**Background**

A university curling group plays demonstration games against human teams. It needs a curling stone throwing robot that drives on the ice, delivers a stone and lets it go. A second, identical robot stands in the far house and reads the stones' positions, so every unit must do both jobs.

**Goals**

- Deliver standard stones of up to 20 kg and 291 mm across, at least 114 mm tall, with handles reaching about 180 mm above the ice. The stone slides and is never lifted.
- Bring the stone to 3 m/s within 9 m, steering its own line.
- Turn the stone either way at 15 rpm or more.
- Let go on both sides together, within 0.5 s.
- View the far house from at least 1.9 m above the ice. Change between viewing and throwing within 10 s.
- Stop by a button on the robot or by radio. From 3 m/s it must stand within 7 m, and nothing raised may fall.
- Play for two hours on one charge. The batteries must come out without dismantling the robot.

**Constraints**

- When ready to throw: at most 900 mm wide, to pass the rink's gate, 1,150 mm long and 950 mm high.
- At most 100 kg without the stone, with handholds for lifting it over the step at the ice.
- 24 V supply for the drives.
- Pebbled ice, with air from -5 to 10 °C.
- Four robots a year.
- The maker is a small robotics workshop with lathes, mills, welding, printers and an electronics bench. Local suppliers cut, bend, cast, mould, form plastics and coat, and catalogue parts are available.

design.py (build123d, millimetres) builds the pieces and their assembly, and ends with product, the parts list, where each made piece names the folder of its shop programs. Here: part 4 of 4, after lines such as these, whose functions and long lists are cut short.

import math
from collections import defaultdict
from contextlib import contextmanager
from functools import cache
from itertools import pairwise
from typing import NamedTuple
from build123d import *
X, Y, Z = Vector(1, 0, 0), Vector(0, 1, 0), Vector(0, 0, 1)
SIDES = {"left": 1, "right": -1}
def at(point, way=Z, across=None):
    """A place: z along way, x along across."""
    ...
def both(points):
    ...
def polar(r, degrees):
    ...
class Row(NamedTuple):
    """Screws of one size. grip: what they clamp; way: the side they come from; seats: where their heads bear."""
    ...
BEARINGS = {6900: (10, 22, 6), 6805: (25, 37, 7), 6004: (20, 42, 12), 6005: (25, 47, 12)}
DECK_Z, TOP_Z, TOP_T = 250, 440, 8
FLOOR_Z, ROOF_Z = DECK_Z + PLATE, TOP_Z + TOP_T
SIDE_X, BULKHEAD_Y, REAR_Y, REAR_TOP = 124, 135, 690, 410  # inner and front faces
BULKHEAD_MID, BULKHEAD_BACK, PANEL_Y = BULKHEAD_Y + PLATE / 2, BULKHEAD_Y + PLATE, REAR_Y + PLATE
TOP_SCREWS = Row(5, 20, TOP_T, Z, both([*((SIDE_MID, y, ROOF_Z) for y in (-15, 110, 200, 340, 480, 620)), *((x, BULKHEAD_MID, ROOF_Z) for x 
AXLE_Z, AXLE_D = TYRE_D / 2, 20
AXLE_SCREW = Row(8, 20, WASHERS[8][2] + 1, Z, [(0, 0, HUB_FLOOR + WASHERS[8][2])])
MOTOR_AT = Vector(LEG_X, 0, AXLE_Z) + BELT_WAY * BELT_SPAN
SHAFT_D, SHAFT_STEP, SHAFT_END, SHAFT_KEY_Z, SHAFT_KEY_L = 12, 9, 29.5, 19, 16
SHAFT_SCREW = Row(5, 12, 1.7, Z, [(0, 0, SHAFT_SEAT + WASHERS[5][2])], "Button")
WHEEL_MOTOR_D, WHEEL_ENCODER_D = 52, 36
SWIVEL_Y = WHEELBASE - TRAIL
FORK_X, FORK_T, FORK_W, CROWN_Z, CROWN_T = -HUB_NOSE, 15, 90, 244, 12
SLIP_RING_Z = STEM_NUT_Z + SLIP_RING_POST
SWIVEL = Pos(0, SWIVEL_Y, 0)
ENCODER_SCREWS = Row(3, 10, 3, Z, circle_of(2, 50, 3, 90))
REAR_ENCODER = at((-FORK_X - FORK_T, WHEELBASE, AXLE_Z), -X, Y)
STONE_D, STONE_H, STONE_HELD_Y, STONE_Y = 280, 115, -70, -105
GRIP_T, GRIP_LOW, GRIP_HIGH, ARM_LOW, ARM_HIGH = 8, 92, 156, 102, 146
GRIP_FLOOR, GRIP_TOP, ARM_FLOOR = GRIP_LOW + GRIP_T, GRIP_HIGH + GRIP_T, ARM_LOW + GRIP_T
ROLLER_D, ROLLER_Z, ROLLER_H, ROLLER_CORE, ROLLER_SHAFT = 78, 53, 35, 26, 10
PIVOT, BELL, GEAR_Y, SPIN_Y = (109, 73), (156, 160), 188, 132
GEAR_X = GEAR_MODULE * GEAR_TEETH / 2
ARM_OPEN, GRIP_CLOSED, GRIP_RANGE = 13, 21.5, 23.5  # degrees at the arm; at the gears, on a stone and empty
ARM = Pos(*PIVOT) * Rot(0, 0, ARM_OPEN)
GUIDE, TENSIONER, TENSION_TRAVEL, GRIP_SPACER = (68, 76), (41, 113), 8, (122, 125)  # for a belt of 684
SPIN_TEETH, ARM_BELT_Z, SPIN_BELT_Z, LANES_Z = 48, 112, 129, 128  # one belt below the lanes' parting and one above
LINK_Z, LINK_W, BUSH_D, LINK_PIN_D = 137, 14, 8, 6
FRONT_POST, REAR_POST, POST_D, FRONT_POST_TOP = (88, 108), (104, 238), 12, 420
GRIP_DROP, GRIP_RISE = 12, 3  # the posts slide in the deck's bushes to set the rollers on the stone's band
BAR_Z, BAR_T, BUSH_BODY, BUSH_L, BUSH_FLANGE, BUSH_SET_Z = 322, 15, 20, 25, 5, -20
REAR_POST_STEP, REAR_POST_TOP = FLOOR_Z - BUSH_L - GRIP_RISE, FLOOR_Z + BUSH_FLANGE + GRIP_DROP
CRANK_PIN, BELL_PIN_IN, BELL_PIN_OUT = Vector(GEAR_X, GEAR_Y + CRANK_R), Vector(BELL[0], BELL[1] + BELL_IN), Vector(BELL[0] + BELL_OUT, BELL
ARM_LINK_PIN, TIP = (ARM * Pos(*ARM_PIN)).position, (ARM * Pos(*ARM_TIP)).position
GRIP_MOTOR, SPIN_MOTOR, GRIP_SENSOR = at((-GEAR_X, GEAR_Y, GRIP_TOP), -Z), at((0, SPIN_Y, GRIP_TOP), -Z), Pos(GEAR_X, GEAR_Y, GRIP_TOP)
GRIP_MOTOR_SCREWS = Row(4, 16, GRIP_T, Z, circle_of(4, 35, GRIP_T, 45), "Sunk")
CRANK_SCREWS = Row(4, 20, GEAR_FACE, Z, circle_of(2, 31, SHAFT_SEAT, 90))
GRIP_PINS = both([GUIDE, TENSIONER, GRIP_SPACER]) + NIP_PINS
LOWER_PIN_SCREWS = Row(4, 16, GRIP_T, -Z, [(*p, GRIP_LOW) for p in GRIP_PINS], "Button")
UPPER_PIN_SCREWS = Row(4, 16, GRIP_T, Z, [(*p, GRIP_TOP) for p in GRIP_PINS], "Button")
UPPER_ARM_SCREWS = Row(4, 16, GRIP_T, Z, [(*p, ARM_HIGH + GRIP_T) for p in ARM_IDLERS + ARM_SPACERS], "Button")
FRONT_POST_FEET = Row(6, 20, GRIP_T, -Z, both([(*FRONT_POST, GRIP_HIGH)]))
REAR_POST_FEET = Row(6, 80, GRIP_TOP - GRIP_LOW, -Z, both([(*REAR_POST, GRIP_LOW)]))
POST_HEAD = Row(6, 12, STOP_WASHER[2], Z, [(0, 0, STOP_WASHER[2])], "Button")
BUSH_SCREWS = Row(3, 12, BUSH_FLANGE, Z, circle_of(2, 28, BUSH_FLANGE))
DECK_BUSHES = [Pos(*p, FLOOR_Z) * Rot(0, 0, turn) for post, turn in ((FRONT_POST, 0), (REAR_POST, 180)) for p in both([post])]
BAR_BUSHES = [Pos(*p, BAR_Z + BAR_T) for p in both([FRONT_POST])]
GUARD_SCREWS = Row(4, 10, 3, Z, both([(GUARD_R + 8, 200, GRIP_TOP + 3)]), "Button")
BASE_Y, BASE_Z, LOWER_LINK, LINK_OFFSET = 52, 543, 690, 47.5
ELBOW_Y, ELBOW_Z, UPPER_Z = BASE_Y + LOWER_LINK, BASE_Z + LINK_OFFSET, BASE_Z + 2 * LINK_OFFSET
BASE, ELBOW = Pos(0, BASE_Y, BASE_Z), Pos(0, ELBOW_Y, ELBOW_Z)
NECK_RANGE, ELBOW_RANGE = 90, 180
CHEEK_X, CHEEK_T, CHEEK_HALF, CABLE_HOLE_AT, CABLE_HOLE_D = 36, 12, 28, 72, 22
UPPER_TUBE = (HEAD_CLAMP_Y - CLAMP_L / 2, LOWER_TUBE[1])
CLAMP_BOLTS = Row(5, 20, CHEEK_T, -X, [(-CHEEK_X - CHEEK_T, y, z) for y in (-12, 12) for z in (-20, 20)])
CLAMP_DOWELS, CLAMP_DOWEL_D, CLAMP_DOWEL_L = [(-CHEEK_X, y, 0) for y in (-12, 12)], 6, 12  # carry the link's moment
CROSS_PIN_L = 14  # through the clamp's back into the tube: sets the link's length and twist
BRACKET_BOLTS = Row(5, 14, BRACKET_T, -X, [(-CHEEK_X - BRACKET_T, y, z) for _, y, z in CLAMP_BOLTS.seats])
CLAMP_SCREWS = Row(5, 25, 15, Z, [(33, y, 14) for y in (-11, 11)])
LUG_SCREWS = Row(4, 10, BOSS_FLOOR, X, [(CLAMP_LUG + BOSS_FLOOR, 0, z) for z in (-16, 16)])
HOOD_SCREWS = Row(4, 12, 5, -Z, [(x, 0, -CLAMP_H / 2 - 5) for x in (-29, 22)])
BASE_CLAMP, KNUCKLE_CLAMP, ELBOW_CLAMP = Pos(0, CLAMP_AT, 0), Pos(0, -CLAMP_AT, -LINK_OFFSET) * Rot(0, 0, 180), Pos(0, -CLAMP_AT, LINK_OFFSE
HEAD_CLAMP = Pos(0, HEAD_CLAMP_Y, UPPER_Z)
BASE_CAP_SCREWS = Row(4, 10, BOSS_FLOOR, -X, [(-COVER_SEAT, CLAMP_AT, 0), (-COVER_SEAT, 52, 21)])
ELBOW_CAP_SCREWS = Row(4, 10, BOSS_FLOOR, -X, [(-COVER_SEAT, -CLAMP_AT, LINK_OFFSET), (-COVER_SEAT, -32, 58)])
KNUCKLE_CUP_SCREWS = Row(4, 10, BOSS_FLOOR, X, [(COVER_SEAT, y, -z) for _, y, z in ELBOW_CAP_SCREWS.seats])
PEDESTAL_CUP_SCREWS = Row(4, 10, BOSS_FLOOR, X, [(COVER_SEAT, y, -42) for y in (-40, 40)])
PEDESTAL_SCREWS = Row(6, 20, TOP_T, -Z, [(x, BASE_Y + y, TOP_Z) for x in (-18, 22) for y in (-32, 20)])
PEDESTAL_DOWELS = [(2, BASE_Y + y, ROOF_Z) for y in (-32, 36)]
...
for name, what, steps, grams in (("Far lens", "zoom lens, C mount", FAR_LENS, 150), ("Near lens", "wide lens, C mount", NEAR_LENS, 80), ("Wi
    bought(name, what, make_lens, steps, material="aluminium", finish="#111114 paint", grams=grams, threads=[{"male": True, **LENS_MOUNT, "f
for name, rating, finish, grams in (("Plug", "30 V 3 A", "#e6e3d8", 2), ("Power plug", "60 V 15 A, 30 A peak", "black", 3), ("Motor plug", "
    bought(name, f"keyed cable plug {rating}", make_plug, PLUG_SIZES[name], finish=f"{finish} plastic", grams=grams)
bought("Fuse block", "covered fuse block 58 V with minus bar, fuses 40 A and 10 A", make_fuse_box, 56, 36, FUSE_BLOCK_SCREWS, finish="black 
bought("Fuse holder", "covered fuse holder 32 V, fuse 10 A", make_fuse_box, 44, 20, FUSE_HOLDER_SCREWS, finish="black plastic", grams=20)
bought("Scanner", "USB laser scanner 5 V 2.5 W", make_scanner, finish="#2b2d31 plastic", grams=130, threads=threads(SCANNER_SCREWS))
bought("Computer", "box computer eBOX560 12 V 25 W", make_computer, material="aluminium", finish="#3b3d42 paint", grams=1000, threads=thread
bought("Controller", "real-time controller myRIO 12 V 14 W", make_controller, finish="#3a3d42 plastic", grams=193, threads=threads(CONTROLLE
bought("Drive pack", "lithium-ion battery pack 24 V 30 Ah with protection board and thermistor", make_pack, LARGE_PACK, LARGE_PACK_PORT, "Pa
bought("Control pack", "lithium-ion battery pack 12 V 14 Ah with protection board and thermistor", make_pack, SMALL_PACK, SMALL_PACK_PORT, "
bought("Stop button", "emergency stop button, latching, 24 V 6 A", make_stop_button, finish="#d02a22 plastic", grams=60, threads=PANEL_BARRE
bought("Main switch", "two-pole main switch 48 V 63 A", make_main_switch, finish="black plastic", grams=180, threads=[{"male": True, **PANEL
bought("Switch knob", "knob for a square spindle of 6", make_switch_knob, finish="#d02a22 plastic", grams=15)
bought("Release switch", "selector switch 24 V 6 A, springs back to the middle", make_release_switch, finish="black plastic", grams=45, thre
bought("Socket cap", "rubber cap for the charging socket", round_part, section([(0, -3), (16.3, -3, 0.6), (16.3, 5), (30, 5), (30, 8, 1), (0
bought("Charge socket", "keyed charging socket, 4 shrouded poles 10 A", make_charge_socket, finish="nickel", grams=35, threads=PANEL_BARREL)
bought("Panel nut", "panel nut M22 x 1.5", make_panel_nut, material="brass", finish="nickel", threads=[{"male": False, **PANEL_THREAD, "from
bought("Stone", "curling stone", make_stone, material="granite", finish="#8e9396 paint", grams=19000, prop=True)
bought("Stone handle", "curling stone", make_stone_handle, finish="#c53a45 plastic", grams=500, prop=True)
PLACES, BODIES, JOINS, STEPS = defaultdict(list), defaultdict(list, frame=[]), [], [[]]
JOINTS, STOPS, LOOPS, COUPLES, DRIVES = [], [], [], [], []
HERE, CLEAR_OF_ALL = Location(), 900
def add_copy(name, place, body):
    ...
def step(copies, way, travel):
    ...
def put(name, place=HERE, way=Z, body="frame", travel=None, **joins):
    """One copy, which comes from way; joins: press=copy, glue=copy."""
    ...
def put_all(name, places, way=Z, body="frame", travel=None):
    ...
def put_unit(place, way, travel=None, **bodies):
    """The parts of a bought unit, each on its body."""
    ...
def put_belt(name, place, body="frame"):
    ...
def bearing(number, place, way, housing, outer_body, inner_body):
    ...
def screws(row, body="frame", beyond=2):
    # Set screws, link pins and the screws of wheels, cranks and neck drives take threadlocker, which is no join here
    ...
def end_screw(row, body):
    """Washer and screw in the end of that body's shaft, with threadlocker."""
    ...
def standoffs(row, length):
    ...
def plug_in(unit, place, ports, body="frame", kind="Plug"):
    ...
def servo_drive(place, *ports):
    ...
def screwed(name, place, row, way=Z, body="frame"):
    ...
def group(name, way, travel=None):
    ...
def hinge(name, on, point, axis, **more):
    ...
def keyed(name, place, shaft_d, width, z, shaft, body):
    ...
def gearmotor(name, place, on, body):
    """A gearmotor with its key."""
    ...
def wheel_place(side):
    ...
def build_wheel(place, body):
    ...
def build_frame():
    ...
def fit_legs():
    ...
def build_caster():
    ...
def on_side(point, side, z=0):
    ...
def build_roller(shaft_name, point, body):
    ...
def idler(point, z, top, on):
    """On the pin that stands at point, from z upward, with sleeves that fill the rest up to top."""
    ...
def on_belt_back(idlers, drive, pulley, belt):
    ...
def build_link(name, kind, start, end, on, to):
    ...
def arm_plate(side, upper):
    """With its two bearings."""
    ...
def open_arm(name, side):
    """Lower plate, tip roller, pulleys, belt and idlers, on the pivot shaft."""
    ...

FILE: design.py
def close_arm(name, side):
    arm, top = f"{name} arm", ARM_HIGH + BEARINGS[6900][2]
    with group(f"{arm} upper plate", Z):
        arm_plate(side, upper=True)
    screws(UPPER_ARM_SCREWS.moved(ARM).on(side), arm)
    end_screw(roller_screw(top).moved(Pos(on_side(TIP, side))), f"{name} tip roller")
    put("Bearing spacer", Pos(on_side(PIVOT, side, top)), body=f"{name} rear roller")


def build_gear(place, body):
    with group(f"{body} crank", -Z if body == "grip" else Z):
        gear = put("Grip gear", place, body=body)
        put("Gear crank", place, body=body)
        screws(CRANK_SCREWS.moved(place), body)
    return gear


def build_gripper():
    """The spin belt is laid over the pivot shafts while their tops are free. All upper journals are a slip fit, so that the top lifts off to change a belt."""
    width, sensor = BEARINGS[6900][2], at(GRIP_SENSOR.position, -Z)
    spindles = {**{f"{n} rear roller": on_side(PIVOT, s) for n, s in SIDES.items()}, **{f"{n} bell crank": on_side(BELL, s) for n, s in SIDES.items()}, "second gear": Vector(GEAR_X, GEAR_Y)}
    plate = put("Lower gripper plate", body="gripper")
    rings = {body: bearing(6900, Pos(point + Z * (GRIP_FLOOR - width)), Z, plate, "gripper", body) for body, point in spindles.items()}
    put_all("Long pin", [Pos(*p, GRIP_FLOOR) for p in GRIP_PINS], body="gripper")
    screws(LOWER_PIN_SCREWS, "gripper")
    idlers = [idler(Vector(*point, GRIP_FLOOR), LANES_Z, GRIP_HIGH, "gripper") for point in both([GUIDE, TENSIONER])]
    rear_pulleys = {}
    for name, side in SIDES.items():
        build_roller("Pivot shaft", spindles[f"{name} rear roller"], f"{name} rear roller")
        rear_pulleys[name] = open_arm(name, side)
    belt = put_belt("Spin belt", Pos(0, 0, SPIN_BELT_Z), "gripper")
    for name, side in SIDES.items():
        bell = f"{name} bell crank"
        close_arm(name, side)
        spindle = put("Bell spindle", Pos(spindles[bell]), body=bell, press=rings[bell])
        put("Bell crank", at(spindles[bell] + Z * (ARM_HIGH + GRIP_T * (side < 0)), Z * side, X * side), body=bell, press=spindle)
        hinge(bell, "gripper", spindles[bell] + Z * LANES_Z, Z)
    with group("gear shaft", Z):
        shaft = put("Gear shaft", sensor, body="second gear", press=rings["second gear"])
        keyed("Shaft key", sensor, SHAFT_D, 4, SHAFT_KEY_Z, shaft, "second gear")
        second = build_gear(sensor, "second gear")
    JOINS.append([second, shaft, "press"])
    put_all("Plate spacer", [Pos(*p, GRIP_FLOOR) for p in both([REAR_POST])], body="gripper")
    with group("gripper top", Z):
        plate = put("Upper gripper plate", body="gripper")
        for body, point in spindles.items():
            bearing(6900, Pos(point + Z * GRIP_HIGH), -Z, plate, "gripper", body)
        grip_by, spin_by = (gearmotor(name, place, "gripper", body) for name, place, body in (("Grip motor", GRIP_MOTOR, "grip"), ("Spin motor", SPIN_MOTOR, "spin")))
        for place in (GRIP_MOTOR, SPIN_MOTOR):
            screws(GRIP_MOTOR_SCREWS.moved(place), "gripper")
        first = build_gear(GRIP_MOTOR, "grip")
        end_screw(SHAFT_SCREW.moved(GRIP_MOTOR), "grip")
        driver = put("Spin pulley", SPIN_MOTOR, -Z, "spin")
        end_screw(SHAFT_SCREW.moved(SPIN_MOTOR), "spin")
        put_all("Front post", [Pos(*p, GRIP_TOP) for p in both([FRONT_POST])], body="gripper")
        screws(FRONT_POST_FEET, "gripper")
    screws(UPPER_PIN_SCREWS, "gripper")
    put_all("Rear post", [Pos(*p, GRIP_TOP) for p in both([REAR_POST])], body="gripper")
    screws(REAR_POST_FEET, "gripper")
    JOINS.append([put_unit(GRIP_SENSOR, Z, Encoder_case="gripper", Encoder_hub="second gear")[1], shaft, "clamp"])
    screws(ENCODER_SCREWS.moved(GRIP_SENSOR), "gripper")
    screwed("Motor guard", HERE, GUARD_SCREWS, body="gripper")
    hinge("grip", "gripper", (-GEAR_X, GEAR_Y, ARM_HIGH), Z, range=[0, GRIP_RANGE])
    hinge("second gear", "gripper", (GEAR_X, GEAR_Y, ARM_HIGH), Z)
    hinge("spin", "gripper", (0, SPIN_Y, ARM_HIGH), Z)
    COUPLES.append({"follows": "second gear", "drive": "grip", "ratio": -1, "between": [second, first]})
    for (name, side), gear in zip(SIDES.items(), ("second gear", "grip")):
        bell, rear = f"{name} bell crank", f"{name} rear roller"
        end_screw(roller_screw(GRIP_HIGH + width).moved(Pos(spindles[rear])), rear)
        build_link(f"{name} short link", "Short", on_side(CRANK_PIN, side, LINK_Z), on_side(BELL_PIN_IN, side, LINK_Z), gear, bell)
        build_link(f"{name} long link", "Long", on_side(BELL_PIN_OUT, side, LINK_Z), on_side(ARM_LINK_PIN, side, LINK_Z), bell, f"{name} arm")
        COUPLES.append({"follows": rear, "drive": "spin", "between": [rear_pulleys[name], driver], "belt": belt})
    on_belt_back(idlers, "spin", driver, belt)
    # The spin drive's peak pulls 260 N in a belt that bears 300.
    DRIVES.extend([{"joint": "grip", "by": grip_by, "rated": 14, "peak": 22, "speed": 200}, {"joint": "spin", "by": spin_by, "rated": 2, "peak": 6, "speed": 450}])


def hang_gripper():
    """Its four posts slide in the deck's bushes, and a set screw in each locks the height."""
    set_screw = Row(4, 4, 0, -Y, [(0, -POST_D / 2 - 4, BUSH_SET_Z)], "Set")
    bushes = [screwed("Post bush", place, BUSH_SCREWS) for place in DECK_BUSHES]
    JOINTS.append(slide := {"name": "gripper height", "type": "slide", "on": "frame", "moves": "gripper", "at": (0, FRONT_POST[1], DECK_Z), "axis": Z, "range": [-GRIP_DROP, GRIP_RISE]})
    with group("gripper", -Z):
        build_gripper()
    locks = [screws(set_screw.moved(place))[0] for place in DECK_BUSHES]
    with group("cross bar", Z):
        put("Cross bar", body="gripper")
        for place in BAR_BUSHES:
            screwed("Post bush", place, BUSH_SCREWS, body="gripper")
    for place in BAR_BUSHES:
        screws(set_screw.moved(place), "gripper")
    washers = [screwed("Stop washer", Pos(top), POST_HEAD, body="gripper") for top in both([(*REAR_POST, REAR_POST_TOP)]) + both([(*FRONT_POST, FRONT_POST_TOP)])]
    slide["holds_by"] = [locks[0], "Front post-1"]
    STOPS.extend({"joint": slide["name"], "at": end, "between": [copy, bushes[2]]} for end, copy in ((-GRIP_DROP, washers[0]), (GRIP_RISE, "Rear post-1")))


def camera(place, lens, row, body):
    with group(lens, place.x_axis.direction if lens != "Wide lens" else Y):
        plug_in(put("Camera", place, body=body), place, [CAMERA_PORT], body)
        put(lens, place, place.z_axis.direction, body)
    screws(row.moved(place), body)


def fit_switches():
    switch = add_copy("Main switch", MAIN_SWITCH, "frame")
    STEPS[-1].append({"put": [switch], "path": [Y * -25, Z * 200]})
    put("Panel nut", MAIN_SWITCH, Y)
    put("Switch knob", MAIN_SWITCH, Y, press=switch)
    for name, place in (("Release switch", RELEASE_SWITCH), ("Charge socket", CHARGE_SOCKET)):
        socket = put(name, place, Y)
        STEPS[-1].append({"put": [add_copy("Panel nut", place * Pos(0, 0, -PANEL_T - 4), "frame")], "path": [Y * -44, X * -50, Z * 200]})
    put("Socket cap", CHARGE_SOCKET, Y, press=socket)
    standoffs(BUTTON_SCREWS.moved(STOP_BUTTON), BUTTON_POST)
    with group("stop button", Y):
        put("Button plate", STOP_BUTTON, Y)
        put("Stop button", STOP_BUTTON, Y)
        put("Panel nut", STOP_BUTTON * Pos(0, 0, -PANEL_T - 4), -Y)
    screws(BUTTON_SCREWS.moved(STOP_BUTTON))


def fit_electrics():
    for place in CLIPS:
        put("Cable clip", place)
        screws(CLIP_SCREW.moved(place), beyond=12)
    plug_in(screwed("Controller", CONTROLLER, CONTROLLER_SCREWS, -X), CONTROLLER, CONTROLLER_PORTS)
    plug_in(screwed("Computer", COMPUTER, COMPUTER_SCREWS), COMPUTER, COMPUTER_PORTS)
    for name, place, row, ports in (("Distribution board", BOARD, BOARD_SCREWS, []), ("Vision board", VISION, VISION_SCREWS, VISION_PORTS)):
        standoffs(row.moved(place), BOARD_POST)
        plug_in(screwed(name, place, row, place.z_axis.direction), place, ports)
    screwed("Gyroscope", GYRO, GYRO_SCREWS)
    for place, ports in zip(BAY_SERVOS, ([BUS_OUT, SENSOR], [BUS_OUT], [BUS_OUT], [])):
        servo_drive(place, *ports)
    screwed("Shunt regulator", SHUNT, SHUNT_SCREWS)
    screwed("Fuse block", FUSE_BLOCK, FUSE_BLOCK_SCREWS)
    for place in STRAPS:
        screwed("Pack strap", place, STRAP_SCREWS)
    with group("top plate", Z):
        plate = put("Top plate")
        for name, point in (("Neck grommet", NECK_WAY), ("Plate grommet", CAMERA_WAY)):
            put(name, at((*point, TOP_Z), -Z), -Z, press=plate)
        standoffs(NOSE_POSTS, NOSE_POST_L)
        screwed("Scanner", SCANNER, SCANNER_SCREWS, -Z)
        screwed("Scanner stirrup", HERE, STIRRUP_SCREWS, -Z)
        with group("body camera", Z):
            put("Camera holder")
            camera(BODY_CAMERA, "Wide lens", BODY_CAMERA_SCREWS, "frame")
        screws(HOLDER_SCREWS)
        screwed("Radio", RADIO, RADIO_SCREWS)
        screwed("Radio stop", RADIO_STOP, RADIO_STOP_SCREWS)
        post = put("Rest post", Pos(0, REST_Y, ROOF_Z))
        screws(REST_SCREW)
        put("Rubber rest", at((0, REST_Y, REST_TOP), -Z), glue=post)
    screws(TOP_SCREWS)


def fit_shell():
    for _, y, length in SHELL_POSTS:
        standoffs(SHELL_SCREWS._replace(seats=[s for s in SHELL_SCREWS.seats if s[1] == y]), length)
    shell = screwed("Body shell", HERE, SHELL_SCREWS)
    for place in NOSE_CATCHES:
        put("Nose catch", place, FRONT.z_dir, glue=shell)
    standoffs(BEZEL_SCREWS, BEZEL_Y - PANEL_Y)
    screwed("Rear bezel", HERE, BEZEL_SCREWS, Y)


def fit_packs():
    """Both slide into the finished robot: the drive pack from the left under its straps, the control pack from the front."""
    plug_in(put("Drive pack", Pos(LARGE_PACK_AT), X), Pos(LARGE_PACK_AT), [LARGE_PACK_PORT], kind="Pack plug")
    screwed("Pack stop", PACK_STOPS[1], STOP_SCREWS)
    plug_in(put("Control pack", Pos(SMALL_PACK_AT), -Y), Pos(SMALL_PACK_AT), [SMALL_PACK_PORT], kind="Power plug")
    with group("pack rail", -Y):
        put("Pack rail")
        screwed("Pack band", BAND, BAND_SCREWS)
    screws(RAIL_SCREWS)


def fit_panels():
    """They go on last and come off first: behind them lie the drive pack, the fuses, the servo drives and the plugs of the neck's leads."""
    for name, side in SIDES.items():
        put(f"{name.capitalize()} panel", way=X * side)
        for row in (FLANK_FRONT_SCREWS, FLANK_REAR_SCREWS):
            screws(row.on(side))


# On the rink's cold grease the motor gives 0.75 N m x 161 x 0.6 = 72 N m, and twice that for a moment. The base's reducer bears 108 on average and 176 at peak,
# the elbow's 64 and 120. With the neck held out flat and straight the base asks 62 N m; with both joints moving together, 25.
NECK_RATINGS = {"neck": {"rated": 72, "peak": 144, "speed": 15}, "elbow": {"rated": 64, "peak": 120, "speed": 30}}

def build_drive(joint, axis, back, reducer, on, way, reach, **more):
    """A neck drive, built aside and screwed to the plate behind it; back: the place of its cap, brake and encoder."""
    place, rotor, large = axis * DRIVE, f"{joint} rotor", reducer is BASE_REDUCER
    gearing = ("Base reducer ring", "Base reducer output", "Base wave generator") if large else ("Reducer ring", "Reducer output", "Wave generator")
    with group(f"{joint} drive", -X):
        housing = put("Base housing" if large else "Drive housing", place, X, on)
        put("Motor seal", place * Pos(0, 0, DRIVE_BEARINGS[0] - 0.5) * Rot(180, 0, 0), X, on, press=housing)
        with group(rotor, X):  # the bearing is pressed onto the bare shaft; a sleeve over the shaft's collar then presses its outer ring home
            shaft = put("Rotor shaft", place, X, rotor)
            front = bearing(6805, place * Pos(0, 0, DRIVE_BEARINGS[0]), -X, housing, on, rotor)
        magnets = put("Rotor", place, X, rotor, glue=shaft)
        stator = put("Stator", back, X, on, glue=housing)
        rear = put_unit(place * Pos(0, 0, DRIVE_BEARINGS[1]), X, Outer_ring_6805=on, Inner_ring_6805=rotor)[1]  # pressed on while the shaft stands on its front end
        with group(f"{joint} drive cap", X):
            cap = put("Drive cap", back, X, on)
            put("Grommet", back * Pos(*STATOR_LEAD, 0), X, on, press=cap)
        screws(CAP_SCREWS.moved(back), on)
        hub = put_unit(back, X, Brake=on, Brake_hub=rotor)[1]
        reader, code_ring = put_unit(back, X, Ring_reader=on, Encoder_ring=rotor)
        screws(BRAKE_SCREWS.moved(back), on)
        _, output, wave = put_unit(place, -X, **dict(zip(gearing, (on, joint, rotor))))
        screws(reducer.ring_screws.moved(place), on)
        put("Output seal", place, -X, joint, press=output)
        put("Cable tube", place, -X, joint, glue=output)
    screws(MOUNT_SCREWS.moved(place), on)
    plug_in(reader, back, [MOTOR_SOCKET], on, "Power plug")
    plug_in(reader, back, [READER_SOCKET], on)
    JOINS.extend([part, shaft, how] for part, how in ((front, "press"), (rear, "press"), (wave, "glue"), (hub, "glue"), (code_ring, "glue")))
    hinge(joint, on, axis.position, way, range=[0, reach], **more)
    hinge(rotor, on, axis.position, way)
    COUPLES.append({"follows": rotor, "drive": joint, "ratio": NECK_RATIO + 1, "between": [wave, output], "unit": True})
    DRIVES.append({"joint": joint, "by": [stator, magnets], **NECK_RATINGS[joint], "brake": True})


def clamp_on(tube, place, way, body):
    """Slid on, pinned to the tube and drawn shut; the plate on its dowels then covers the pin."""
    copy, back = put("Tube clamp", place, way, body, clamp=tube), -place.x_axis.direction
    put("Cross pin", place * at((CROSS_PIN_L - CHEEK_X, 0, 0), -X), back, body, press=copy)
    screws(CLAMP_SCREWS.moved(place), body)
    for point in CLAMP_DOWELS:
        put("Clamp dowel", place * at(Vector(point) + X * CLAMP_DOWEL_L / 2, -X), back, body, press=copy)


def join_cheek(name, tube, axis, clamp, end, side, body):
    """A clamp on that end of a tube, and the plate that is dowelled and bolted to it."""
    place = axis * clamp
    clamp_on(tube, place, Y * end, body)
    plate = put(name, axis, X * side, body)
    screws(CLAMP_BOLTS.moved(place), body)
    put("Cheek grommet", axis * at((side * (CHEEK_X + CHEEK_T), -end * CABLE_HOLE_AT, clamp.position.Z), X * side), X * side, body, press=plate)


def build_head(tube):
    clamp_on(tube, HEAD_CLAMP, -Y, "elbow")
    with group("head cameras", -X):
        put("Head bracket", body="elbow")
        camera(FAR_CAMERA, "Far lens", FAR_CAMERA_SCREWS, "elbow")
        with group("near camera", X):
            put("Camera block", NEAR_CAMERA, body="elbow")
            camera(NEAR_CAMERA, "Near lens", NEAR_CAMERA_SCREWS, "elbow")
        screws(BLOCK_SCREWS.moved(NEAR_CAMERA), "elbow")
    screws(BRACKET_BOLTS.moved(HEAD_CLAMP), "elbow")
    hood = put("Head hood", HEAD, -Z, "elbow")
    screws(HOOD_SCREWS.moved(HEAD_CLAMP), "elbow")
    with group("dome", Vector(0, *polar(1, 104))):
        dome = put("Head dome", HEAD, body="elbow")
        for x, y, _ in DOME_SCREWS.seats:
            put("Insert", at((x, y, UPPER_Z), -Z), -Z, "elbow", press=dome)  # knurled and melted in
    screws(DOME_SCREWS, "elbow")
    put("Head face", Pos(0, HEAD_Y, FACE_Z), -Z, "elbow", glue=hood)


def build_neck():
    lower, upper = Pos(0, 0, BASE_Z), Pos(0, 0, UPPER_Z)
    pedestal = put("Pedestal", BASE)
    for point in PEDESTAL_DOWELS:
        put("Large dowel", Pos(point) * Pos(0, 0, -TOP_T + 1), -Z, press=pedestal)
    build_drive("neck", BASE, BASE_BACK, BASE_REDUCER, "frame", X, NECK_RANGE, after={"elbow": ELBOW_RANGE})
    with group("lower link", -X):
        tube = put("Lower tube", lower, body="neck")
        for y in LOWER_SEAMS[:2]:
            put("Lower sleeve", lower * Pos(0, y - LOWER_SEAMS[0], 0), -Y if y == LOWER_SEAMS[0] else Y, "neck")
        screws(sleeve_screws(LOWER_SLEEVE_SCREWS).moved(lower), "neck")
        join_cheek("Base cheek", tube, BASE, BASE_CLAMP, -1, -1, "neck")
        join_cheek("Knuckle", tube, ELBOW, KNUCKLE_CLAMP, 1, 1, "neck")
        build_drive("elbow", ELBOW, ELBOW_BACK, ELBOW_REDUCER, "neck", -X, ELBOW_RANGE)
        for name, row, way in (("Knuckle cup", KNUCKLE_CUP_SCREWS, X), ("Knuckle cap", LUG_SCREWS.moved(KNUCKLE_CLAMP), -X)):
            screwed(name, ELBOW, row, way, "neck")
    screws(BASE_REDUCER.output_screws.moved(BASE * DRIVE), "neck")
    screwed("Pedestal cup", BASE, PEDESTAL_CUP_SCREWS, X)
    screwed("Base cap", BASE, BASE_CAP_SCREWS, -X, "neck")
    screwed("Base cup", BASE, LUG_SCREWS.moved(BASE_CLAMP), X, "neck")
    with group("upper link", -X):
        tube = put("Upper tube", upper, body="elbow")
        for name in ("Tapered sleeve", "Slim sleeve", "Head collar"):
            put(name, upper, -Y, "elbow")
        screws(sleeve_screws(UPPER_SLEEVE_SCREWS).moved(upper), "elbow")
        join_cheek("Elbow cheek", tube, ELBOW, ELBOW_CLAMP, 1, -1, "elbow")
        build_head(tube)
    screws(ELBOW_REDUCER.output_screws.moved(ELBOW * DRIVE), "elbow")
    screwed("Elbow cap", ELBOW, ELBOW_CAP_SCREWS, -X, "elbow")
    screwed("Elbow cup", ELBOW, LUG_SCREWS.moved(ELBOW_CLAMP), X, "elbow")


def build_robot():
    build_frame()
    build_caster()
    hang_gripper()
    fit_legs()
    fit_switches()
    fit_electrics()
    fit_shell()
    with group("neck", Z):
        build_neck()
    screws(PEDESTAL_SCREWS)
    fit_packs()
    fit_panels()
    for name, side in SIDES.items():
        with group(f"{name} wheel", X * side):
            build_wheel(wheel_place(side), f"{name} wheel")
        end_screw(AXLE_SCREW.moved(wheel_place(side)), f"{name} wheel")
    step([add_copy("Stone", Pos(0, STONE_Y, 0), "stone"), add_copy("Stone handle", Pos(0, STONE_Y, STONE_H) * Rot(0, 0, 50), "stone")], -Y, None)
    JOINTS.append({"name": "stone", "type": "turn-slide", "on": "frame", "moves": "stone", "at": (0, STONE_Y, 0), "axis": -Y, "about": Z, "range": [STONE_Y - STONE_HELD_Y, 600], "loose": True})


def copies(name):
    piece = MAKERS[name]()
    return [piece.moved(place) for place in PLACES[name]]


# ================================================================ cables
# 24 V rail, 30 Ah, 50 A peak, in cores of 6 mm2: drive pack and its plug, 40 A fuse beside it, main switch, board, contactor, a fuse for each of six servo drives of 20 A.
#   A shunt regulator on the drives' side of the contactor burns what they feed back when the pack cannot take it.
#   Stop loop, fused 3 A: stop button and radio stop in series. It enables each drive by a lead of its own, charges the drives through 4.7 ohm, and then closes the contactor (0.2 A).
#   When it opens, every drive loses its torque even if the contactor should stick, and the four brakes (0.25 A each) close.
#   The release switch, while it is held, lifts the wheels' or the neck's brakes past the stop loop, by the third core of those leads.
#   Left and right wheel: 200 W, 20 A peak, from the drives on the bulkhead; motor lead 3 x 1.5 mm2 with the brake's pair, encoder lead; set points from the controller.
#   Grip 70 W and spin 50 W: 6 A peak, from the inner drives in the right bay; motor lead 3 x 0.5 mm2, encoder lead. The grip's angle sensor goes to its drive's second input.
#   Neck and elbow: 150 W, 13 A peak, from the outer drives in the right bay; motor lead 3 x 1 mm2 with the brake's pair, screened encoder lead of six cores.
# 12 V rail, 14 Ah, 5 A, in 2 x 1 mm2: control pack and its plug, 10 A fuse beside it, second pole of the main switch, fused terminal strip; computer 25 W, controller 14 W, vision board 15 W.
# 5 V by USB or from the inputs: three cameras on the vision board; scanner and radio on the computer; gyroscope and caster encoder on the controller.
# The charging socket reaches the drive pack by a 10 A fuse in the fuse block, and the control pack by its fuse.
# The neck's leads have a plug at each end, and the smaller one passes the drives' bores. They are torsion cables, tied only at mid tube and laid untwisted at mid range:
# the base twists them 45 degrees each way in 500 mm, and the elbow the cameras' leads 90 degrees each way in 1000
# Other than the 24 V cores of pack and contactor, each cable holds all its cores, return included; their ties, and the plugs on the board, are not drawn
BLACK_LEAD, RED_LEAD, GREY_LEAD = "black rubber", "#a3241f rubber", "#55585e rubber"


def cable(d, finish, *corners):
    """A cable along corners, each rounded; a body's name among them holds for the corners that follow."""
    body, points, bodies, through = "frame", [], [], []
    for corner in corners:
        if isinstance(corner, str):
            body = corner
        else:
            points.append(Vector(corner))
            bodies.append(body)
    ways = [(b - a).normalized() for a, b in pairwise(points)]
    for body, point, before, after in zip(bodies[1:], points[1:], ways, ways[1:]):
        reach = 3.2 * d * math.tan(math.radians(before.get_angle(after)) / 2)
        through += [[body, point - before * reach, before], [body, point + after * reach, after]]
    return {"d": d, "finish": finish, "through": [[bodies[0], points[0], ways[0]], *through, [bodies[-1], points[-1], ways[-1]]]}


def point_on(place, *local):
    return (place * Pos(*local)).position


def rising(point, z):
    """From a socket that faces up, to a height."""
    return [point, Vector(point.X, point.Y, z)]


def plug(spot, z, pin=0):
    return rising(point_on(BOARD, spot[0], spot[1] + pin, BOARD_T), z)


def plug_end(place, port, out=0, kind="Plug"):
    return point_on(place * port, 0, 0, PLUG_L * PLUG_SIZES[kind] + out)


def down_to(servo, port, z):
    """From a height into a plug of a servo drive on the deck."""
    return rising(plug_end(servo, port, kind="Motor plug" if port is MOTOR else "Plug"), z)[::-1]


def computer_port(number, z):
    mouth = point_on(COMPUTER * COMPUTER_PORTS[number], 0, 0, PLUG_L)
    return [mouth, *rising(mouth - Y * 13, z)]


def vision_port(number, x):
    mouth = point_on(VISION * VISION_PORTS[number], 0, 0, PLUG_L)
    return [mouth, mouth - Y * 19, Vector(x, mouth.Y - 19, mouth.Z)]


def controller_port(number, z):
    return rising(point_on(CONTROLLER * CONTROLLER_PORTS[number], 0, 0, PLUG_L), z)


def terminal(number, z):
    """From the terminal strip back through the bulkhead, and up."""
    foot = point_on(TERMINALS, 14 * number - 35, 0, 20)
    return [*rising(foot, 300), (foot.X, 162, 300), (foot.X, 162, z)]


def panel_back(place, x, z, reach):
    pin = place.position + Vector(x, -PANEL_BACK, z)
    return [pin, pin - Y * reach]


class Lane(NamedTuple):
    """A cable's place in the neck's bundle: y and z in a drive's bore, and how far out it runs under the covers."""

    d: float
    y: float
    z: float
    fixed_x: float
    moving_x: float


ELBOW_MOTOR_LANE, ELBOW_READER_LANE = Lane(6.5, -2.5, 3, 62, -61.5), Lane(4.5, 4, 3, 62, -56.5)
CAMERA_LANES = Lane(3.5, -2, -3, 57, -61.5), Lane(3.5, 2, -3, 57, -56.5)


def through_drive(axis, lane, body):
    """Along the bore of a neck drive, from the fixed side to the body that it turns."""
    return [point_on(axis, lane.fixed_x, lane.y, lane.z), body, point_on(axis, lane.moving_x, lane.y, lane.z)]


def up_the_neck(lane, z, out_x):
    """From a height under the top plate, through the base drive and the lower tube, out to the knuckle's outer side."""
    near, far, level = BASE_Y + CABLE_HOLE_AT - lane.y, ELBOW_Y - CABLE_HOLE_AT + lane.y, BASE_Z - lane.z
    return [(lane.fixed_x, BASE_Y + lane.y, z), *through_drive(BASE, lane, "neck"), (lane.moving_x, near, level), (-lane.y, near, level), (-lane.y, far, level), (out_x, far, level)]


def pack_cables():
    (low, middle, high), wall = CLIPPED_Z, SIDE_X - CLIP_AXIS
    fuse = lambda x, y, z: rising(point_on(FUSE_BLOCK, x, y, FUSE_BOX_H), z)
    for finish, pin in ((RED_LEAD, -6), (BLACK_LEAD, 6)):
        end = plug_end(Pos(LARGE_PACK_AT), LARGE_PACK_PORT, kind="Pack plug") + X * pin
        yield cable(PACK_LEAD, finish, end, *fuse(-18, -pin, end.Z)[::-1])
    yield cable(PACK_LEAD, RED_LEAD, *fuse(18, 12, 372), (190, 500, 372), (190, 602, 372), *panel_back(MAIN_SWITCH, -12, 14, 46)[::-1])
    yield cable(PACK_LEAD, RED_LEAD, *panel_back(MAIN_SWITCH, 12, 3, 22), (wall, 626, high), (wall, 302, high), *plug((BATTERY_PLUG[0] - 3.6, BATTERY_PLUG[1]), high)[::-1])
    yield cable(PACK_LEAD, BLACK_LEAD, *fuse(18, 0, middle), (190, 500, middle), (190, 590, middle), (wall, 590, middle), (wall, 302, middle), *plug((BATTERY_PLUG[0] + 3.6, BATTERY_PLUG[1]), middle)[::-1])
    yield cable(PACK_LEAD, RED_LEAD, *fuse(18, -12, 305), (190, 500, 305), (190, 615, 305), (60, 628, 305), *panel_back(CHARGE_SOCKET, -4, 0, 20)[::-1])
    end, holder = plug_end(Pos(SMALL_PACK_AT), SMALL_PACK_PORT), lambda x: rising(point_on(FUSE_HOLDER, x, 0, FUSE_BOX_H), 302)
    yield cable(PACK_LEAD, RED_LEAD, end, end - X * 28, *holder(14)[::-1])
    yield cable(PACK_LEAD, RED_LEAD, *holder(-14), (45, 90, 302), (45, 160, 302), (wall, 250, low), (wall, 608, low), *panel_back(MAIN_SWITCH, 12, -14, 40)[::-1])
    yield cable(PACK_LEAD, RED_LEAD, *panel_back(MAIN_SWITCH, -12, 3, 120), (-95, 490, 361), (-95, 330, 403), (-229, 215, 403), *terminal(0, 403)[::-1])
    yield cable(4, RED_LEAD, *panel_back(CHARGE_SOCKET, 4, 0, 14), *panel_back(MAIN_SWITCH, 4, -14, 14)[::-1])
    yield cable(4, RED_LEAD, *terminal(1, 394), (-200, 300, 394), (-70, 300, 394), *computer_port(0, 394)[::-1])
    yield cable(4, RED_LEAD, *terminal(5, 432), (-159, 380, 432), *controller_port(0, 432)[::-1])
    yield cable(4, RED_LEAD, *terminal(3, 398), (-170, 314, 398), (60, 314, 398), (92, 344, 350), *vision_port(0, 92)[::-1])


def board_cables():
    for stud, pin, x, y in ((-12, 3.6, -34, 70), (12, -3.6, -42, 78)):
        yield cable(PACK_LEAD, RED_LEAD, *rising(point_on(CONTACTOR, stud, 0, 32), 311), (-140, y, 311), (x, y, 301), (x, 166, 301), (x + 30, 200, 305), (x + 78, 250, 305), *plug(CONTACTOR_PLUG, 305, -pin)[::-1])
    yield cable(3, BLACK_LEAD, *rising(point_on(CONTACTOR, 0, 12, 24), 294), (-50, 66, 294), (-50, 165, 294), (-75, 242, 300), *plug(COIL_PLUG, 300)[::-1])
    yield cable(6.5, RED_LEAD, *plug(SHUNT_PLUG, 322), (-140, 340, 322), *rising(point_on(SHUNT, -40, 0, SHUNT_H), 322)[::-1])
    yield cable(4, BLACK_LEAD, *panel_back(STOP_BUTTON, 0, 0, 250), *plug(STOP_PLUG, 358)[::-1])
    yield cable(4, BLACK_LEAD, *panel_back(RELEASE_SWITCH, 0, 0, 20), (24, 590, 384), *plug(RELEASE_PLUG, 384)[::-1])
    yield cable(4, BLACK_LEAD, point_on(RADIO_STOP, 22, 23, 11), (-138, 150, ROOF_Z + 11), *plug(RADIO_STOP_PLUG, ROOF_Z + 11)[::-1])
    for k, (servo, supply_z, enable_z) in enumerate(zip(BAY_SERVOS, (330, 330, 362, 354), (346, 346, 388, 382))):
        yield cable(PACK_LEAD, RED_LEAD, *plug(OUTLETS[k], supply_z), *down_to(servo, SUPPLY, supply_z))
        yield cable(3.5, BLACK_LEAD, *plug(ENABLE_PLUGS[k], enable_z), *down_to(servo, ENABLE, enable_z))


def wheel_cables():
    _, y, z = MOTOR_AT
    for k, (servo, side) in enumerate(zip(WHEEL_SERVOS, SIDES.values())):
        supply, motor, encoder = plug_end(servo, SUPPLY), plug_end(servo, MOTOR, kind="Motor plug"), plug_end(servo, FEEDBACK)
        inward = lambda port, level: [plug_end(servo, port), plug_end(servo, port, 16), (side * 152, 80, level), (side * 102, 80, level), (side * 102, 125, level - 2), (side * 92, 165, level - 2)]
        yield cable(7.5, RED_LEAD, *plug(OUTLETS[-1 - k], supply.Z), (side * 76, 180, supply.Z), (side * 76, 20, supply.Z), (supply.X, 20, supply.Z), supply)
        yield cable(8, BLACK_LEAD, motor, (motor.X, 31, motor.Z), (side * 141, 31, z), (side * 141, y - WHEEL_MOTOR_D / 2, z))
        yield cable(4, GREY_LEAD, encoder, (encoder.X, 50, encoder.Z), (side * 150, 50, 409), (side * 106, 50, 409), (side * 106, 50, z), (side * 106, y - WHEEL_ENCODER_D / 2, z))
        yield cable(3.5, BLACK_LEAD, *inward(ENABLE, 399), (side * 100, 230, 410), *plug(ENABLE_PLUGS[-1 - k], 410)[::-1])
        yield cable(4, GREY_LEAD, *inward(BUS_IN, 406), (-105, 250 + 20 * k, 407), (-146, 290 + 20 * k, 407), (-146, 370, 427 - 4.5 * k), *controller_port(2 - k, 427 - 4.5 * k)[::-1])


def gripper_cables():
    grip, spin = BAY_SERVOS[:2]
    for d, finish, port, x, z in ((5, BLACK_LEAD, MOTOR, 8, 322), (4, GREY_LEAD, FEEDBACK, -8, 338)):
        yield cable(d, finish, "gripper", *rising(point_on(GRIP_MOTOR, 0, -x, -122), z), "frame", *down_to(grip, port, z))
        yield cable(d, finish, "gripper", *rising(point_on(SPIN_MOTOR, x, 0, -122), 310), (x, 170, 310), "frame", (x, 216 + x, z - 6), (-110, 222 + x, z - 6), (-110, 290 + 1.5 * x, z), *down_to(spin, port, z))
    yield cable(3, GREY_LEAD, "gripper", *rising(point_on(GRIP_SENSOR, 0, 0, 22), 345), "frame", *down_to(grip, SENSOR, 345))


def neck_cables():
    neck, elbow = BAY_SERVOS[2:]
    for back, body in ((BASE_BACK, "frame"), (ELBOW_BACK, "neck")):
        yield cable(4.5, BLACK_LEAD, body, *(point_on(back, *STATOR_LEAD, z) for z in (STATOR_Z + STACK + 3, READER_Z)))
        yield cable(1.5, BLACK_LEAD, body, *(point_on(back, 0, BRAKE_D / 2 + out, z) for out, z in ((0, BRAKE_Z + 3), (6, BRAKE_Z + 3), (6, DRIVE_END - 2), (0, DRIVE_END - 2))))
    for lane, finish, port, socket, side, z in ((ELBOW_MOTOR_LANE, BLACK_LEAD, MOTOR, MOTOR_SOCKET, 1, 372), (ELBOW_READER_LANE, GREY_LEAD, FEEDBACK, READER_SOCKET, -1, 380)):
        end, way = plug_end(BASE_BACK, socket), (59, BASE_Y + 10 * side)
        yield cable(lane.d, finish, *down_to(neck, port, z)[::-1], (-100, 200 + 8 * side, z), (44, 200 + 8 * side, z), (44, 110, z), (*way, z), (*way, TOP_Z + 20), end - Z * 20, end)
        end, detour = plug_end(ELBOW_BACK, socket), [point_on(ELBOW, 59, -41, -26)] * (side < 0)
        yield cable(lane.d, finish, *down_to(elbow, port, z - 14)[::-1], (-100, 275 + 5 * side, z - 14), (52, 275 + 5 * side, z - 14), (52, 110, z - 14), *up_the_neck(lane, z - 14, end.X), *detour, end - Y * 22, end)
    for lane, port, camera_place, x in zip(CAMERA_LANES, (4, 3), (FAR_CAMERA, NEAR_CAMERA), (-8, 8)):
        start, socket, hole = vision_port(port, 76), [plug_end(camera_place, CAMERA_PORT, out) for out in (27, 0)], (ELBOW_Y - CABLE_HOLE_AT, UPPER_Z + lane.y)
        loop = [point_on(ELBOW, lane.moving_x, *polar(40, degrees)) for degrees in range(90, -181, -45)]
        yield cable(lane.d, BLACK_LEAD, *start, (66, 130, start[-1].Z - 4), *up_the_neck(lane, start[-1].Z - 4, 58), point_on(ELBOW, 62, -40, lane.y), *through_drive(ELBOW, lane._replace(y=0, z=lane.y, fixed_x=62), "elbow"), *loop,
                    (lane.moving_x + 3, *hole), (x, *hole), (x, UPPER_TUBE[0] - 14, hole[1]), (x, UPPER_TUBE[0] - 14, socket[0].Z), *socket)

def signal_cables():
    grip, spin, neck, elbow = BAY_SERVOS
    yield cable(4, GREY_LEAD, *computer_port(1, 376), (-100, 337, 376), *down_to(spin, BUS_IN, 376))
    for start, end in ((spin, grip), (grip, neck), (neck, elbow)):
        yield cable(4, GREY_LEAD, *down_to(start, BUS_OUT, 314)[::-1], *down_to(end, BUS_IN, 314))
    yield cable(4, GREY_LEAD, *computer_port(2, 370), (-176, 337, 370), (-176, 457, 428), *controller_port(3, 428)[::-1])
    yield cable(4, GREY_LEAD, *computer_port(3, 400), (-20, 310, 460), point_on(RADIO, 36, 40, 12))
    yield cable(4, GREY_LEAD, *computer_port(4, 404), (2, 110, 404), (2, 70, 432), point_on(SCANNER, 2, -25, 8))
    yield cable(4, GREY_LEAD, *computer_port(5, 328), *vision_port(1, 100)[::-1])
    yield cable(3.5, BLACK_LEAD, *(plug_end(BODY_CAMERA, CAMERA_PORT, out) for out in (0, 12)), (*CAMERA_WAY, 476), (*CAMERA_WAY, 360), (-20, 160, 360), (84, 230, 350), *vision_port(2, 84)[::-1])
    yield cable(3, GREY_LEAD, *rising(point_on(GYRO, 0, 0, 22), 392), (0, 188, 392), (-180, 188, 392), (-180, 471, 420), *controller_port(4, 420)[::-1])
    yield cable(3, GREY_LEAD, *rising(point_on(SWIVEL, 0, 0, SLIP_RING_Z + 28), 374), (-146, SWIVEL_Y, 374), (-146, 540, 420), *controller_port(5, 420)[::-1])
    yield cable(3, BLACK_LEAD, "swivel", (0, SWIVEL_Y, SLIP_RING_Z - 12), (0, SWIVEL_Y, CROWN_Z - 5), (-72, SWIVEL_Y - 10, CROWN_Z - 5), (-72, SWIVEL_Y - 10, AXLE_Z), point_on(REAR_ENCODER, -20, 0, 11))


def harness():
    return [*pack_cables(), *board_cables(), *wheel_cables(), *gripper_cables(), *neck_cables(), *signal_cables()]


if __name__ == "__main__":
    build_robot()
    assembly = Compound(children=[
        *copies("Deck"),  # Deck
        *copies("Top plate"),  # Top plate
        *copies("Side plate"),  # Side plate
        *copies("Gusset"),  # Gusset
        *copies("Bulkhead"),  # Bulkhead
        *copies("Rear plate"),  # Rear plate
        *copies("Scanner stirrup"),  # Scanner stirrup
        *copies("Pack rail"),  # Pack rail
        *copies("Pack stop"),  # Pack stop
        *copies("Left leg"),  # Left leg
        *copies("Right leg"),  # Right leg
        *copies("Left leg cover"),  # Left leg cover
        *copies("Right leg cover"),  # Right leg cover
        *copies("Wheel hub"),  # Wheel hub
        *copies("Caster plate"),  # Caster plate
        *copies("Swivel housing"),  # Swivel housing
        *copies("Fork crown"),  # Fork crown
        *copies("Fork cheek"),  # Fork cheek
        *copies("Lower gripper plate"),  # Lower gripper plate
        *copies("Upper gripper plate"),  # Upper gripper plate
        *copies("Arm plate"),  # Arm plate
        *copies("Mirrored arm plate"),  # Mirrored arm plate
        *copies("Plate spacer"),  # Plate spacer
        *copies("Cross bar"),  # Cross bar
        *copies("Gear crank"),  # Gear crank
        *copies("Bell crank"),  # Bell crank
        *copies("Bell spindle"),  # Bell spindle
        *copies("Short link"),  # Short link
        *copies("Long link"),  # Long link
        *copies("Drive housing"),  # Drive housing
        *copies("Base housing"),  # Base housing
        *copies("Panel post"),  # Panel post
        *copies("Panel ear"),  # Panel ear
        *copies("Button plate"),  # Button plate
        *copies("Drive cap"),  # Drive cap
        *copies("Tube clamp"),  # Tube clamp
        *copies("Lower tube"),  # Lower tube
        *copies("Upper tube"),  # Upper tube
        *copies("Base cheek"),  # Base cheek
        *copies("Elbow cheek"),  # Elbow cheek
        *copies("Knuckle"),  # Knuckle
        *copies("Pedestal"),  # Pedestal
        *copies("Rest post"),  # Rest post
        *copies("Wheel rim"),  # Wheel rim
        *copies("Stem spacer"),  # Stem spacer
        *copies("Cable tube"),  # Cable tube
        *copies("Post bush"),  # Post bush
        *copies("Head bracket"),  # Head bracket
        *copies("Camera block"),  # Camera block
        *copies("Pack strap"),  # Pack strap
        *copies("Pack band"),  # Pack band
        *copies("Drive axle"),  # Drive axle
        *copies("Caster axle"),  # Caster axle
        *copies("Caster stem"),  # Caster stem
        *copies("Grip gear"),  # Grip gear
        *copies("Rotor shaft"),  # Rotor shaft
        *copies("Pivot shaft"),  # Pivot shaft
        *copies("Tip shaft"),  # Tip shaft
        *copies("Gear shaft"),  # Gear shaft
        *copies("Bearing spacer"),  # Bearing spacer
        *copies("Long pin"),  # Long pin
        *copies("Short pin"),  # Short pin
        *copies("Front post"),  # Front post
        *copies("Rear post"),  # Rear post
        *copies("Rear bezel"),  # Rear bezel
        *copies("Roller"),  # Roller
        *copies("Body shell"),  # Body shell
        *copies("Left panel"),  # Left panel
        *copies("Right panel"),  # Right panel
        *copies("Nose catch"),  # Nose catch
        *copies("Head face"),  # Head face
        *copies("Head dome"),  # Head dome
        *copies("Head hood"),  # Head hood
        *copies("Head collar"),  # Head collar
        *copies("Slim sleeve"),  # Slim sleeve
        *copies("Tapered sleeve"),  # Tapered sleeve
        *copies("Lower sleeve"),  # Lower sleeve
        *copies("Base cap"),  # Base cap
        *copies("Base cup"),  # Base cup
        *copies("Knuckle cup"),  # Knuckle cup
        *copies("Knuckle cap"),  # Knuckle cap
        *copies("Elbow cup"),  # Elbow cup
        *copies("Elbow cap"),  # Elbow cap
        *copies("Pedestal cup"),  # Pedestal cup
        *copies("Camera holder"),  # Camera holder
        *copies("Motor guard"),  # Motor guard
        *copies("Distribution board"),  # Distribution board
        *copies("Inner ring 6900"),  # Inner ring 6900
        *copies("Outer ring 6900"),  # Outer ring 6900
        *copies("Inner ring 6805"),  # Inner ring 6805
        *copies("Outer ring 6805"),  # Outer ring 6805
        *copies("Inner ring 6004"),  # Inner ring 6004
        *copies("Outer ring 6004"),  # Outer ring 6004
        *copies("Inner ring 6005"),  # Inner ring 6005
        *copies("Outer ring 6005"),  # Outer ring 6005
        *copies("Wheel motor"),  # Wheel motor
        *copies("Wheel motor shaft"),  # Wheel motor shaft
        *copies("Grip motor"),  # Grip motor
        *copies("Grip motor shaft"),  # Grip motor shaft
        *copies("Spin motor"),  # Spin motor
        *copies("Spin motor shaft"),  # Spin motor shaft
        *copies("Base reducer ring"),  # Base reducer ring
        *copies("Base reducer output"),  # Base reducer output
        *copies("Base wave generator"),  # Base wave generator
        *copies("Reducer ring"),  # Reducer ring
        *copies("Reducer output"),  # Reducer output
        *copies("Wave generator"),  # Wave generator
        *copies("Output seal"),  # Output seal
        *copies("Motor seal"),  # Motor seal
        *copies("Stator"),  # Stator
        *copies("Rotor"),  # Rotor
        *copies("Brake"),  # Brake
        *copies("Brake hub"),  # Brake hub
        *copies("Ring reader"),  # Ring reader
        *copies("Encoder ring"),  # Encoder ring
        *copies("Encoder case"),  # Encoder case
        *copies("Encoder hub"),  # Encoder hub
        *copies("Slip ring"),  # Slip ring
        *copies("Slip ring rotor"),  # Slip ring rotor
        *copies("Servo drive"),  # Servo drive
        *copies("Vision board"),  # Vision board
        *copies("Radio"),  # Radio
        *copies("Gyroscope"),  # Gyroscope
        *copies("Shunt regulator"),  # Shunt regulator
        *copies("Radio stop"),  # Radio stop
        *copies("Contactor"),  # Contactor
        *copies("Terminal strip"),  # Terminal strip
        *copies("Tyre"),  # Tyre
        *copies("Wheel pulley"),  # Wheel pulley
        *copies("Motor pulley"),  # Motor pulley
        *copies("Spin pulley"),  # Spin pulley
        *copies("Roller pulley"),  # Roller pulley
        *copies("Wheel belt"),  # Wheel belt
        *copies("Arm belt"),  # Arm belt
        *copies("Spin belt"),  # Spin belt
        *copies("Idler roller"),  # Idler roller
        *copies("Idler core"),  # Idler core
        *copies("Hub key"),  # Hub key
        *copies("Pulley key"),  # Pulley key
        *copies("Shaft key"),  # Shaft key
        *copies("Large dowel"),  # Large dowel
        *copies("Small dowel"),  # Small dowel
        *copies("Clamp dowel"),  # Clamp dowel
        *copies("Cross pin"),  # Cross pin
        *copies("Stop washer"),  # Stop washer
        *copies("Washer M5"),  # Washer M5
        *copies("Washer M6"),  # Washer M6
        *copies("Washer M8"),  # Washer M8
        *copies("Lock nut"),  # Lock nut
        *copies("Link bush"),  # Link bush
        *copies("Link pin"),  # Link pin
        *copies("Insert"),  # Insert
        *copies("Grommet"),  # Grommet
        *copies("Cheek grommet"),  # Cheek grommet
        *copies("Plate grommet"),  # Plate grommet
        *copies("Neck grommet"),  # Neck grommet
        *copies("Cable clip"),  # Cable clip
        *copies("Rubber rest"),  # Rubber rest
        *copies("Camera"),  # Camera
        *copies("Far lens"),  # Far lens
        *copies("Near lens"),  # Near lens
        *copies("Wide lens"),  # Wide lens
        *copies("Plug"),  # Plug
        *copies("Power plug"),  # Power plug
        *copies("Motor plug"),  # Motor plug
        *copies("Pack plug"),  # Pack plug
        *copies("Fuse block"),  # Fuse block
        *copies("Fuse holder"),  # Fuse holder
        *copies("Scanner"),  # Scanner
        *copies("Computer"),  # Computer
        *copies("Controller"),  # Controller
        *copies("Drive pack"),  # Drive pack
        *copies("Control pack"),  # Control pack
        *copies("Stop button"),  # Stop button
        *copies("Main switch"),  # Main switch
        *copies("Switch knob"),  # Switch knob
        *copies("Release switch"),  # Release switch
        *copies("Socket cap"),  # Socket cap
        *copies("Charge socket"),  # Charge socket
        *copies("Panel nut"),  # Panel nut
        *copies("Stone"),  # Stone
        *copies("Stone handle"),  # Stone handle
        *copies("Cap screw M5x20"),  # Cap screw M5x20
        *copies("Cap screw M4x16"),  # Cap screw M4x16
        *copies("Cap screw M3x10"),  # Cap screw M3x10
        *copies("Cap screw M4x20"),  # Cap screw M4x20
        *copies("Cap screw M5x16"),  # Cap screw M5x16
        *copies("Button screw M6x14"),  # Button screw M6x14
        *copies("Cap screw M6x25"),  # Cap screw M6x25
        *copies("Button screw M5x16"),  # Button screw M5x16
        *copies("Standoff M3x15"),  # Standoff M3x15
        *copies("Cap screw M3x8"),  # Cap screw M3x8
        *copies("Cap screw M3x12"),  # Cap screw M3x12
        *copies("Button screw M4x16"),  # Button screw M4x16
        *copies("Sleeve 28"),  # Sleeve 28
        *copies("Sleeve 10"),  # Sleeve 10
        *copies("Set screw M4x12"),  # Set screw M4x12
        *copies("Sleeve 18"),  # Sleeve 18
        *copies("Button screw M6x12"),  # Button screw M6x12
        *copies("Sunk screw M4x16"),  # Sunk screw M4x16
        *copies("Button screw M5x12"),  # Button screw M5x12
        *copies("Cap screw M6x20"),  # Cap screw M6x20
        *copies("Cap screw M6x80"),  # Cap screw M6x80
        *copies("Button screw M4x10"),  # Button screw M4x10
        *copies("Set screw M4x4"),  # Set screw M4x4
        *copies("Standoff M4x30"),  # Standoff M4x30
        *copies("Button screw M4x12"),  # Button screw M4x12
        *copies("Cap screw M3x16"),  # Cap screw M3x16
        *copies("Standoff M3x10"),  # Standoff M3x10
        *copies("Cap screw M3x6"),  # Cap screw M3x6
        *copies("Standoff M4x35"),  # Standoff M4x35
        *copies("Standoff M4x50"),  # Standoff M4x50
        *copies("Cap screw M3x25"),  # Cap screw M3x25
        *copies("Cap screw M4x30"),  # Cap screw M4x30
        *copies("Cap screw M2.5x6"),  # Cap screw M2.5x6
        *copies("Cap screw M5x25"),  # Cap screw M5x25
        *copies("Cap screw M3x30"),  # Cap screw M3x30
        *copies("Cap screw M4x10"),  # Cap screw M4x10
        *copies("Cap screw M5x14"),  # Cap screw M5x14
        *copies("Cap screw M4x12"),  # Cap screw M4x12
        *copies("Cap screw M8x20"),  # Cap screw M8x20
    ])
    product = {
        "name": "Curly, a curling robot",
        "yearly": 4,
        "pieces": PIECES,
        "bodies": BODIES,
        "tolerances": TOLERANCES,
        "joins": JOINS,
        "joints": JOINTS,
        "stops": STOPS,
        "loops": LOOPS,
        "couples": COUPLES,
        "drives": DRIVES,
        "tools": [{"on": "Lower gripper plate-1", "at": (0, STONE_HELD_Y, STONE_H / 2), "payload_kg": 20}, {"on": "Head bracket-1", "at": FAR_CAMERA.position, "payload_kg": 0}],  # the head carries only its cameras
        "rolls": {"along": -Y, "wheels": [["rear wheel", "Tyre-1"], ["left wheel", "Tyre-2"], ["right wheel", "Tyre-3"]]},
        "cables": harness(),
        "order": STEPS[0],
        "show": [
            {"move": {"neck": NECK_RANGE, "elbow": ELBOW_RANGE}, "seconds": 1.6},
            {"move": {"stone.slide": STONE_Y - STONE_HELD_Y}, "seconds": 0.4},
            {"move": {"grip": GRIP_CLOSED}, "seconds": 0.4},
            {"move": {"neck": 0, "elbow": 0}, "seconds": 1.4},
            {"move": {"roll": 700, "spin": 180 * STONE_D / ROLLER_D, "stone.turn": -180}, "seconds": 1.5},
            {"move": {"grip": 0, "roll": 850, "stone.turn": -210}, "seconds": 0.3},
            {"move": {"roll": 950, "stone.slide": 500, "stone.turn": -320}, "seconds": 1},
        ],
        "spec": {"grams": 86000, "size": [800, None, None], "volts": 24},
    }
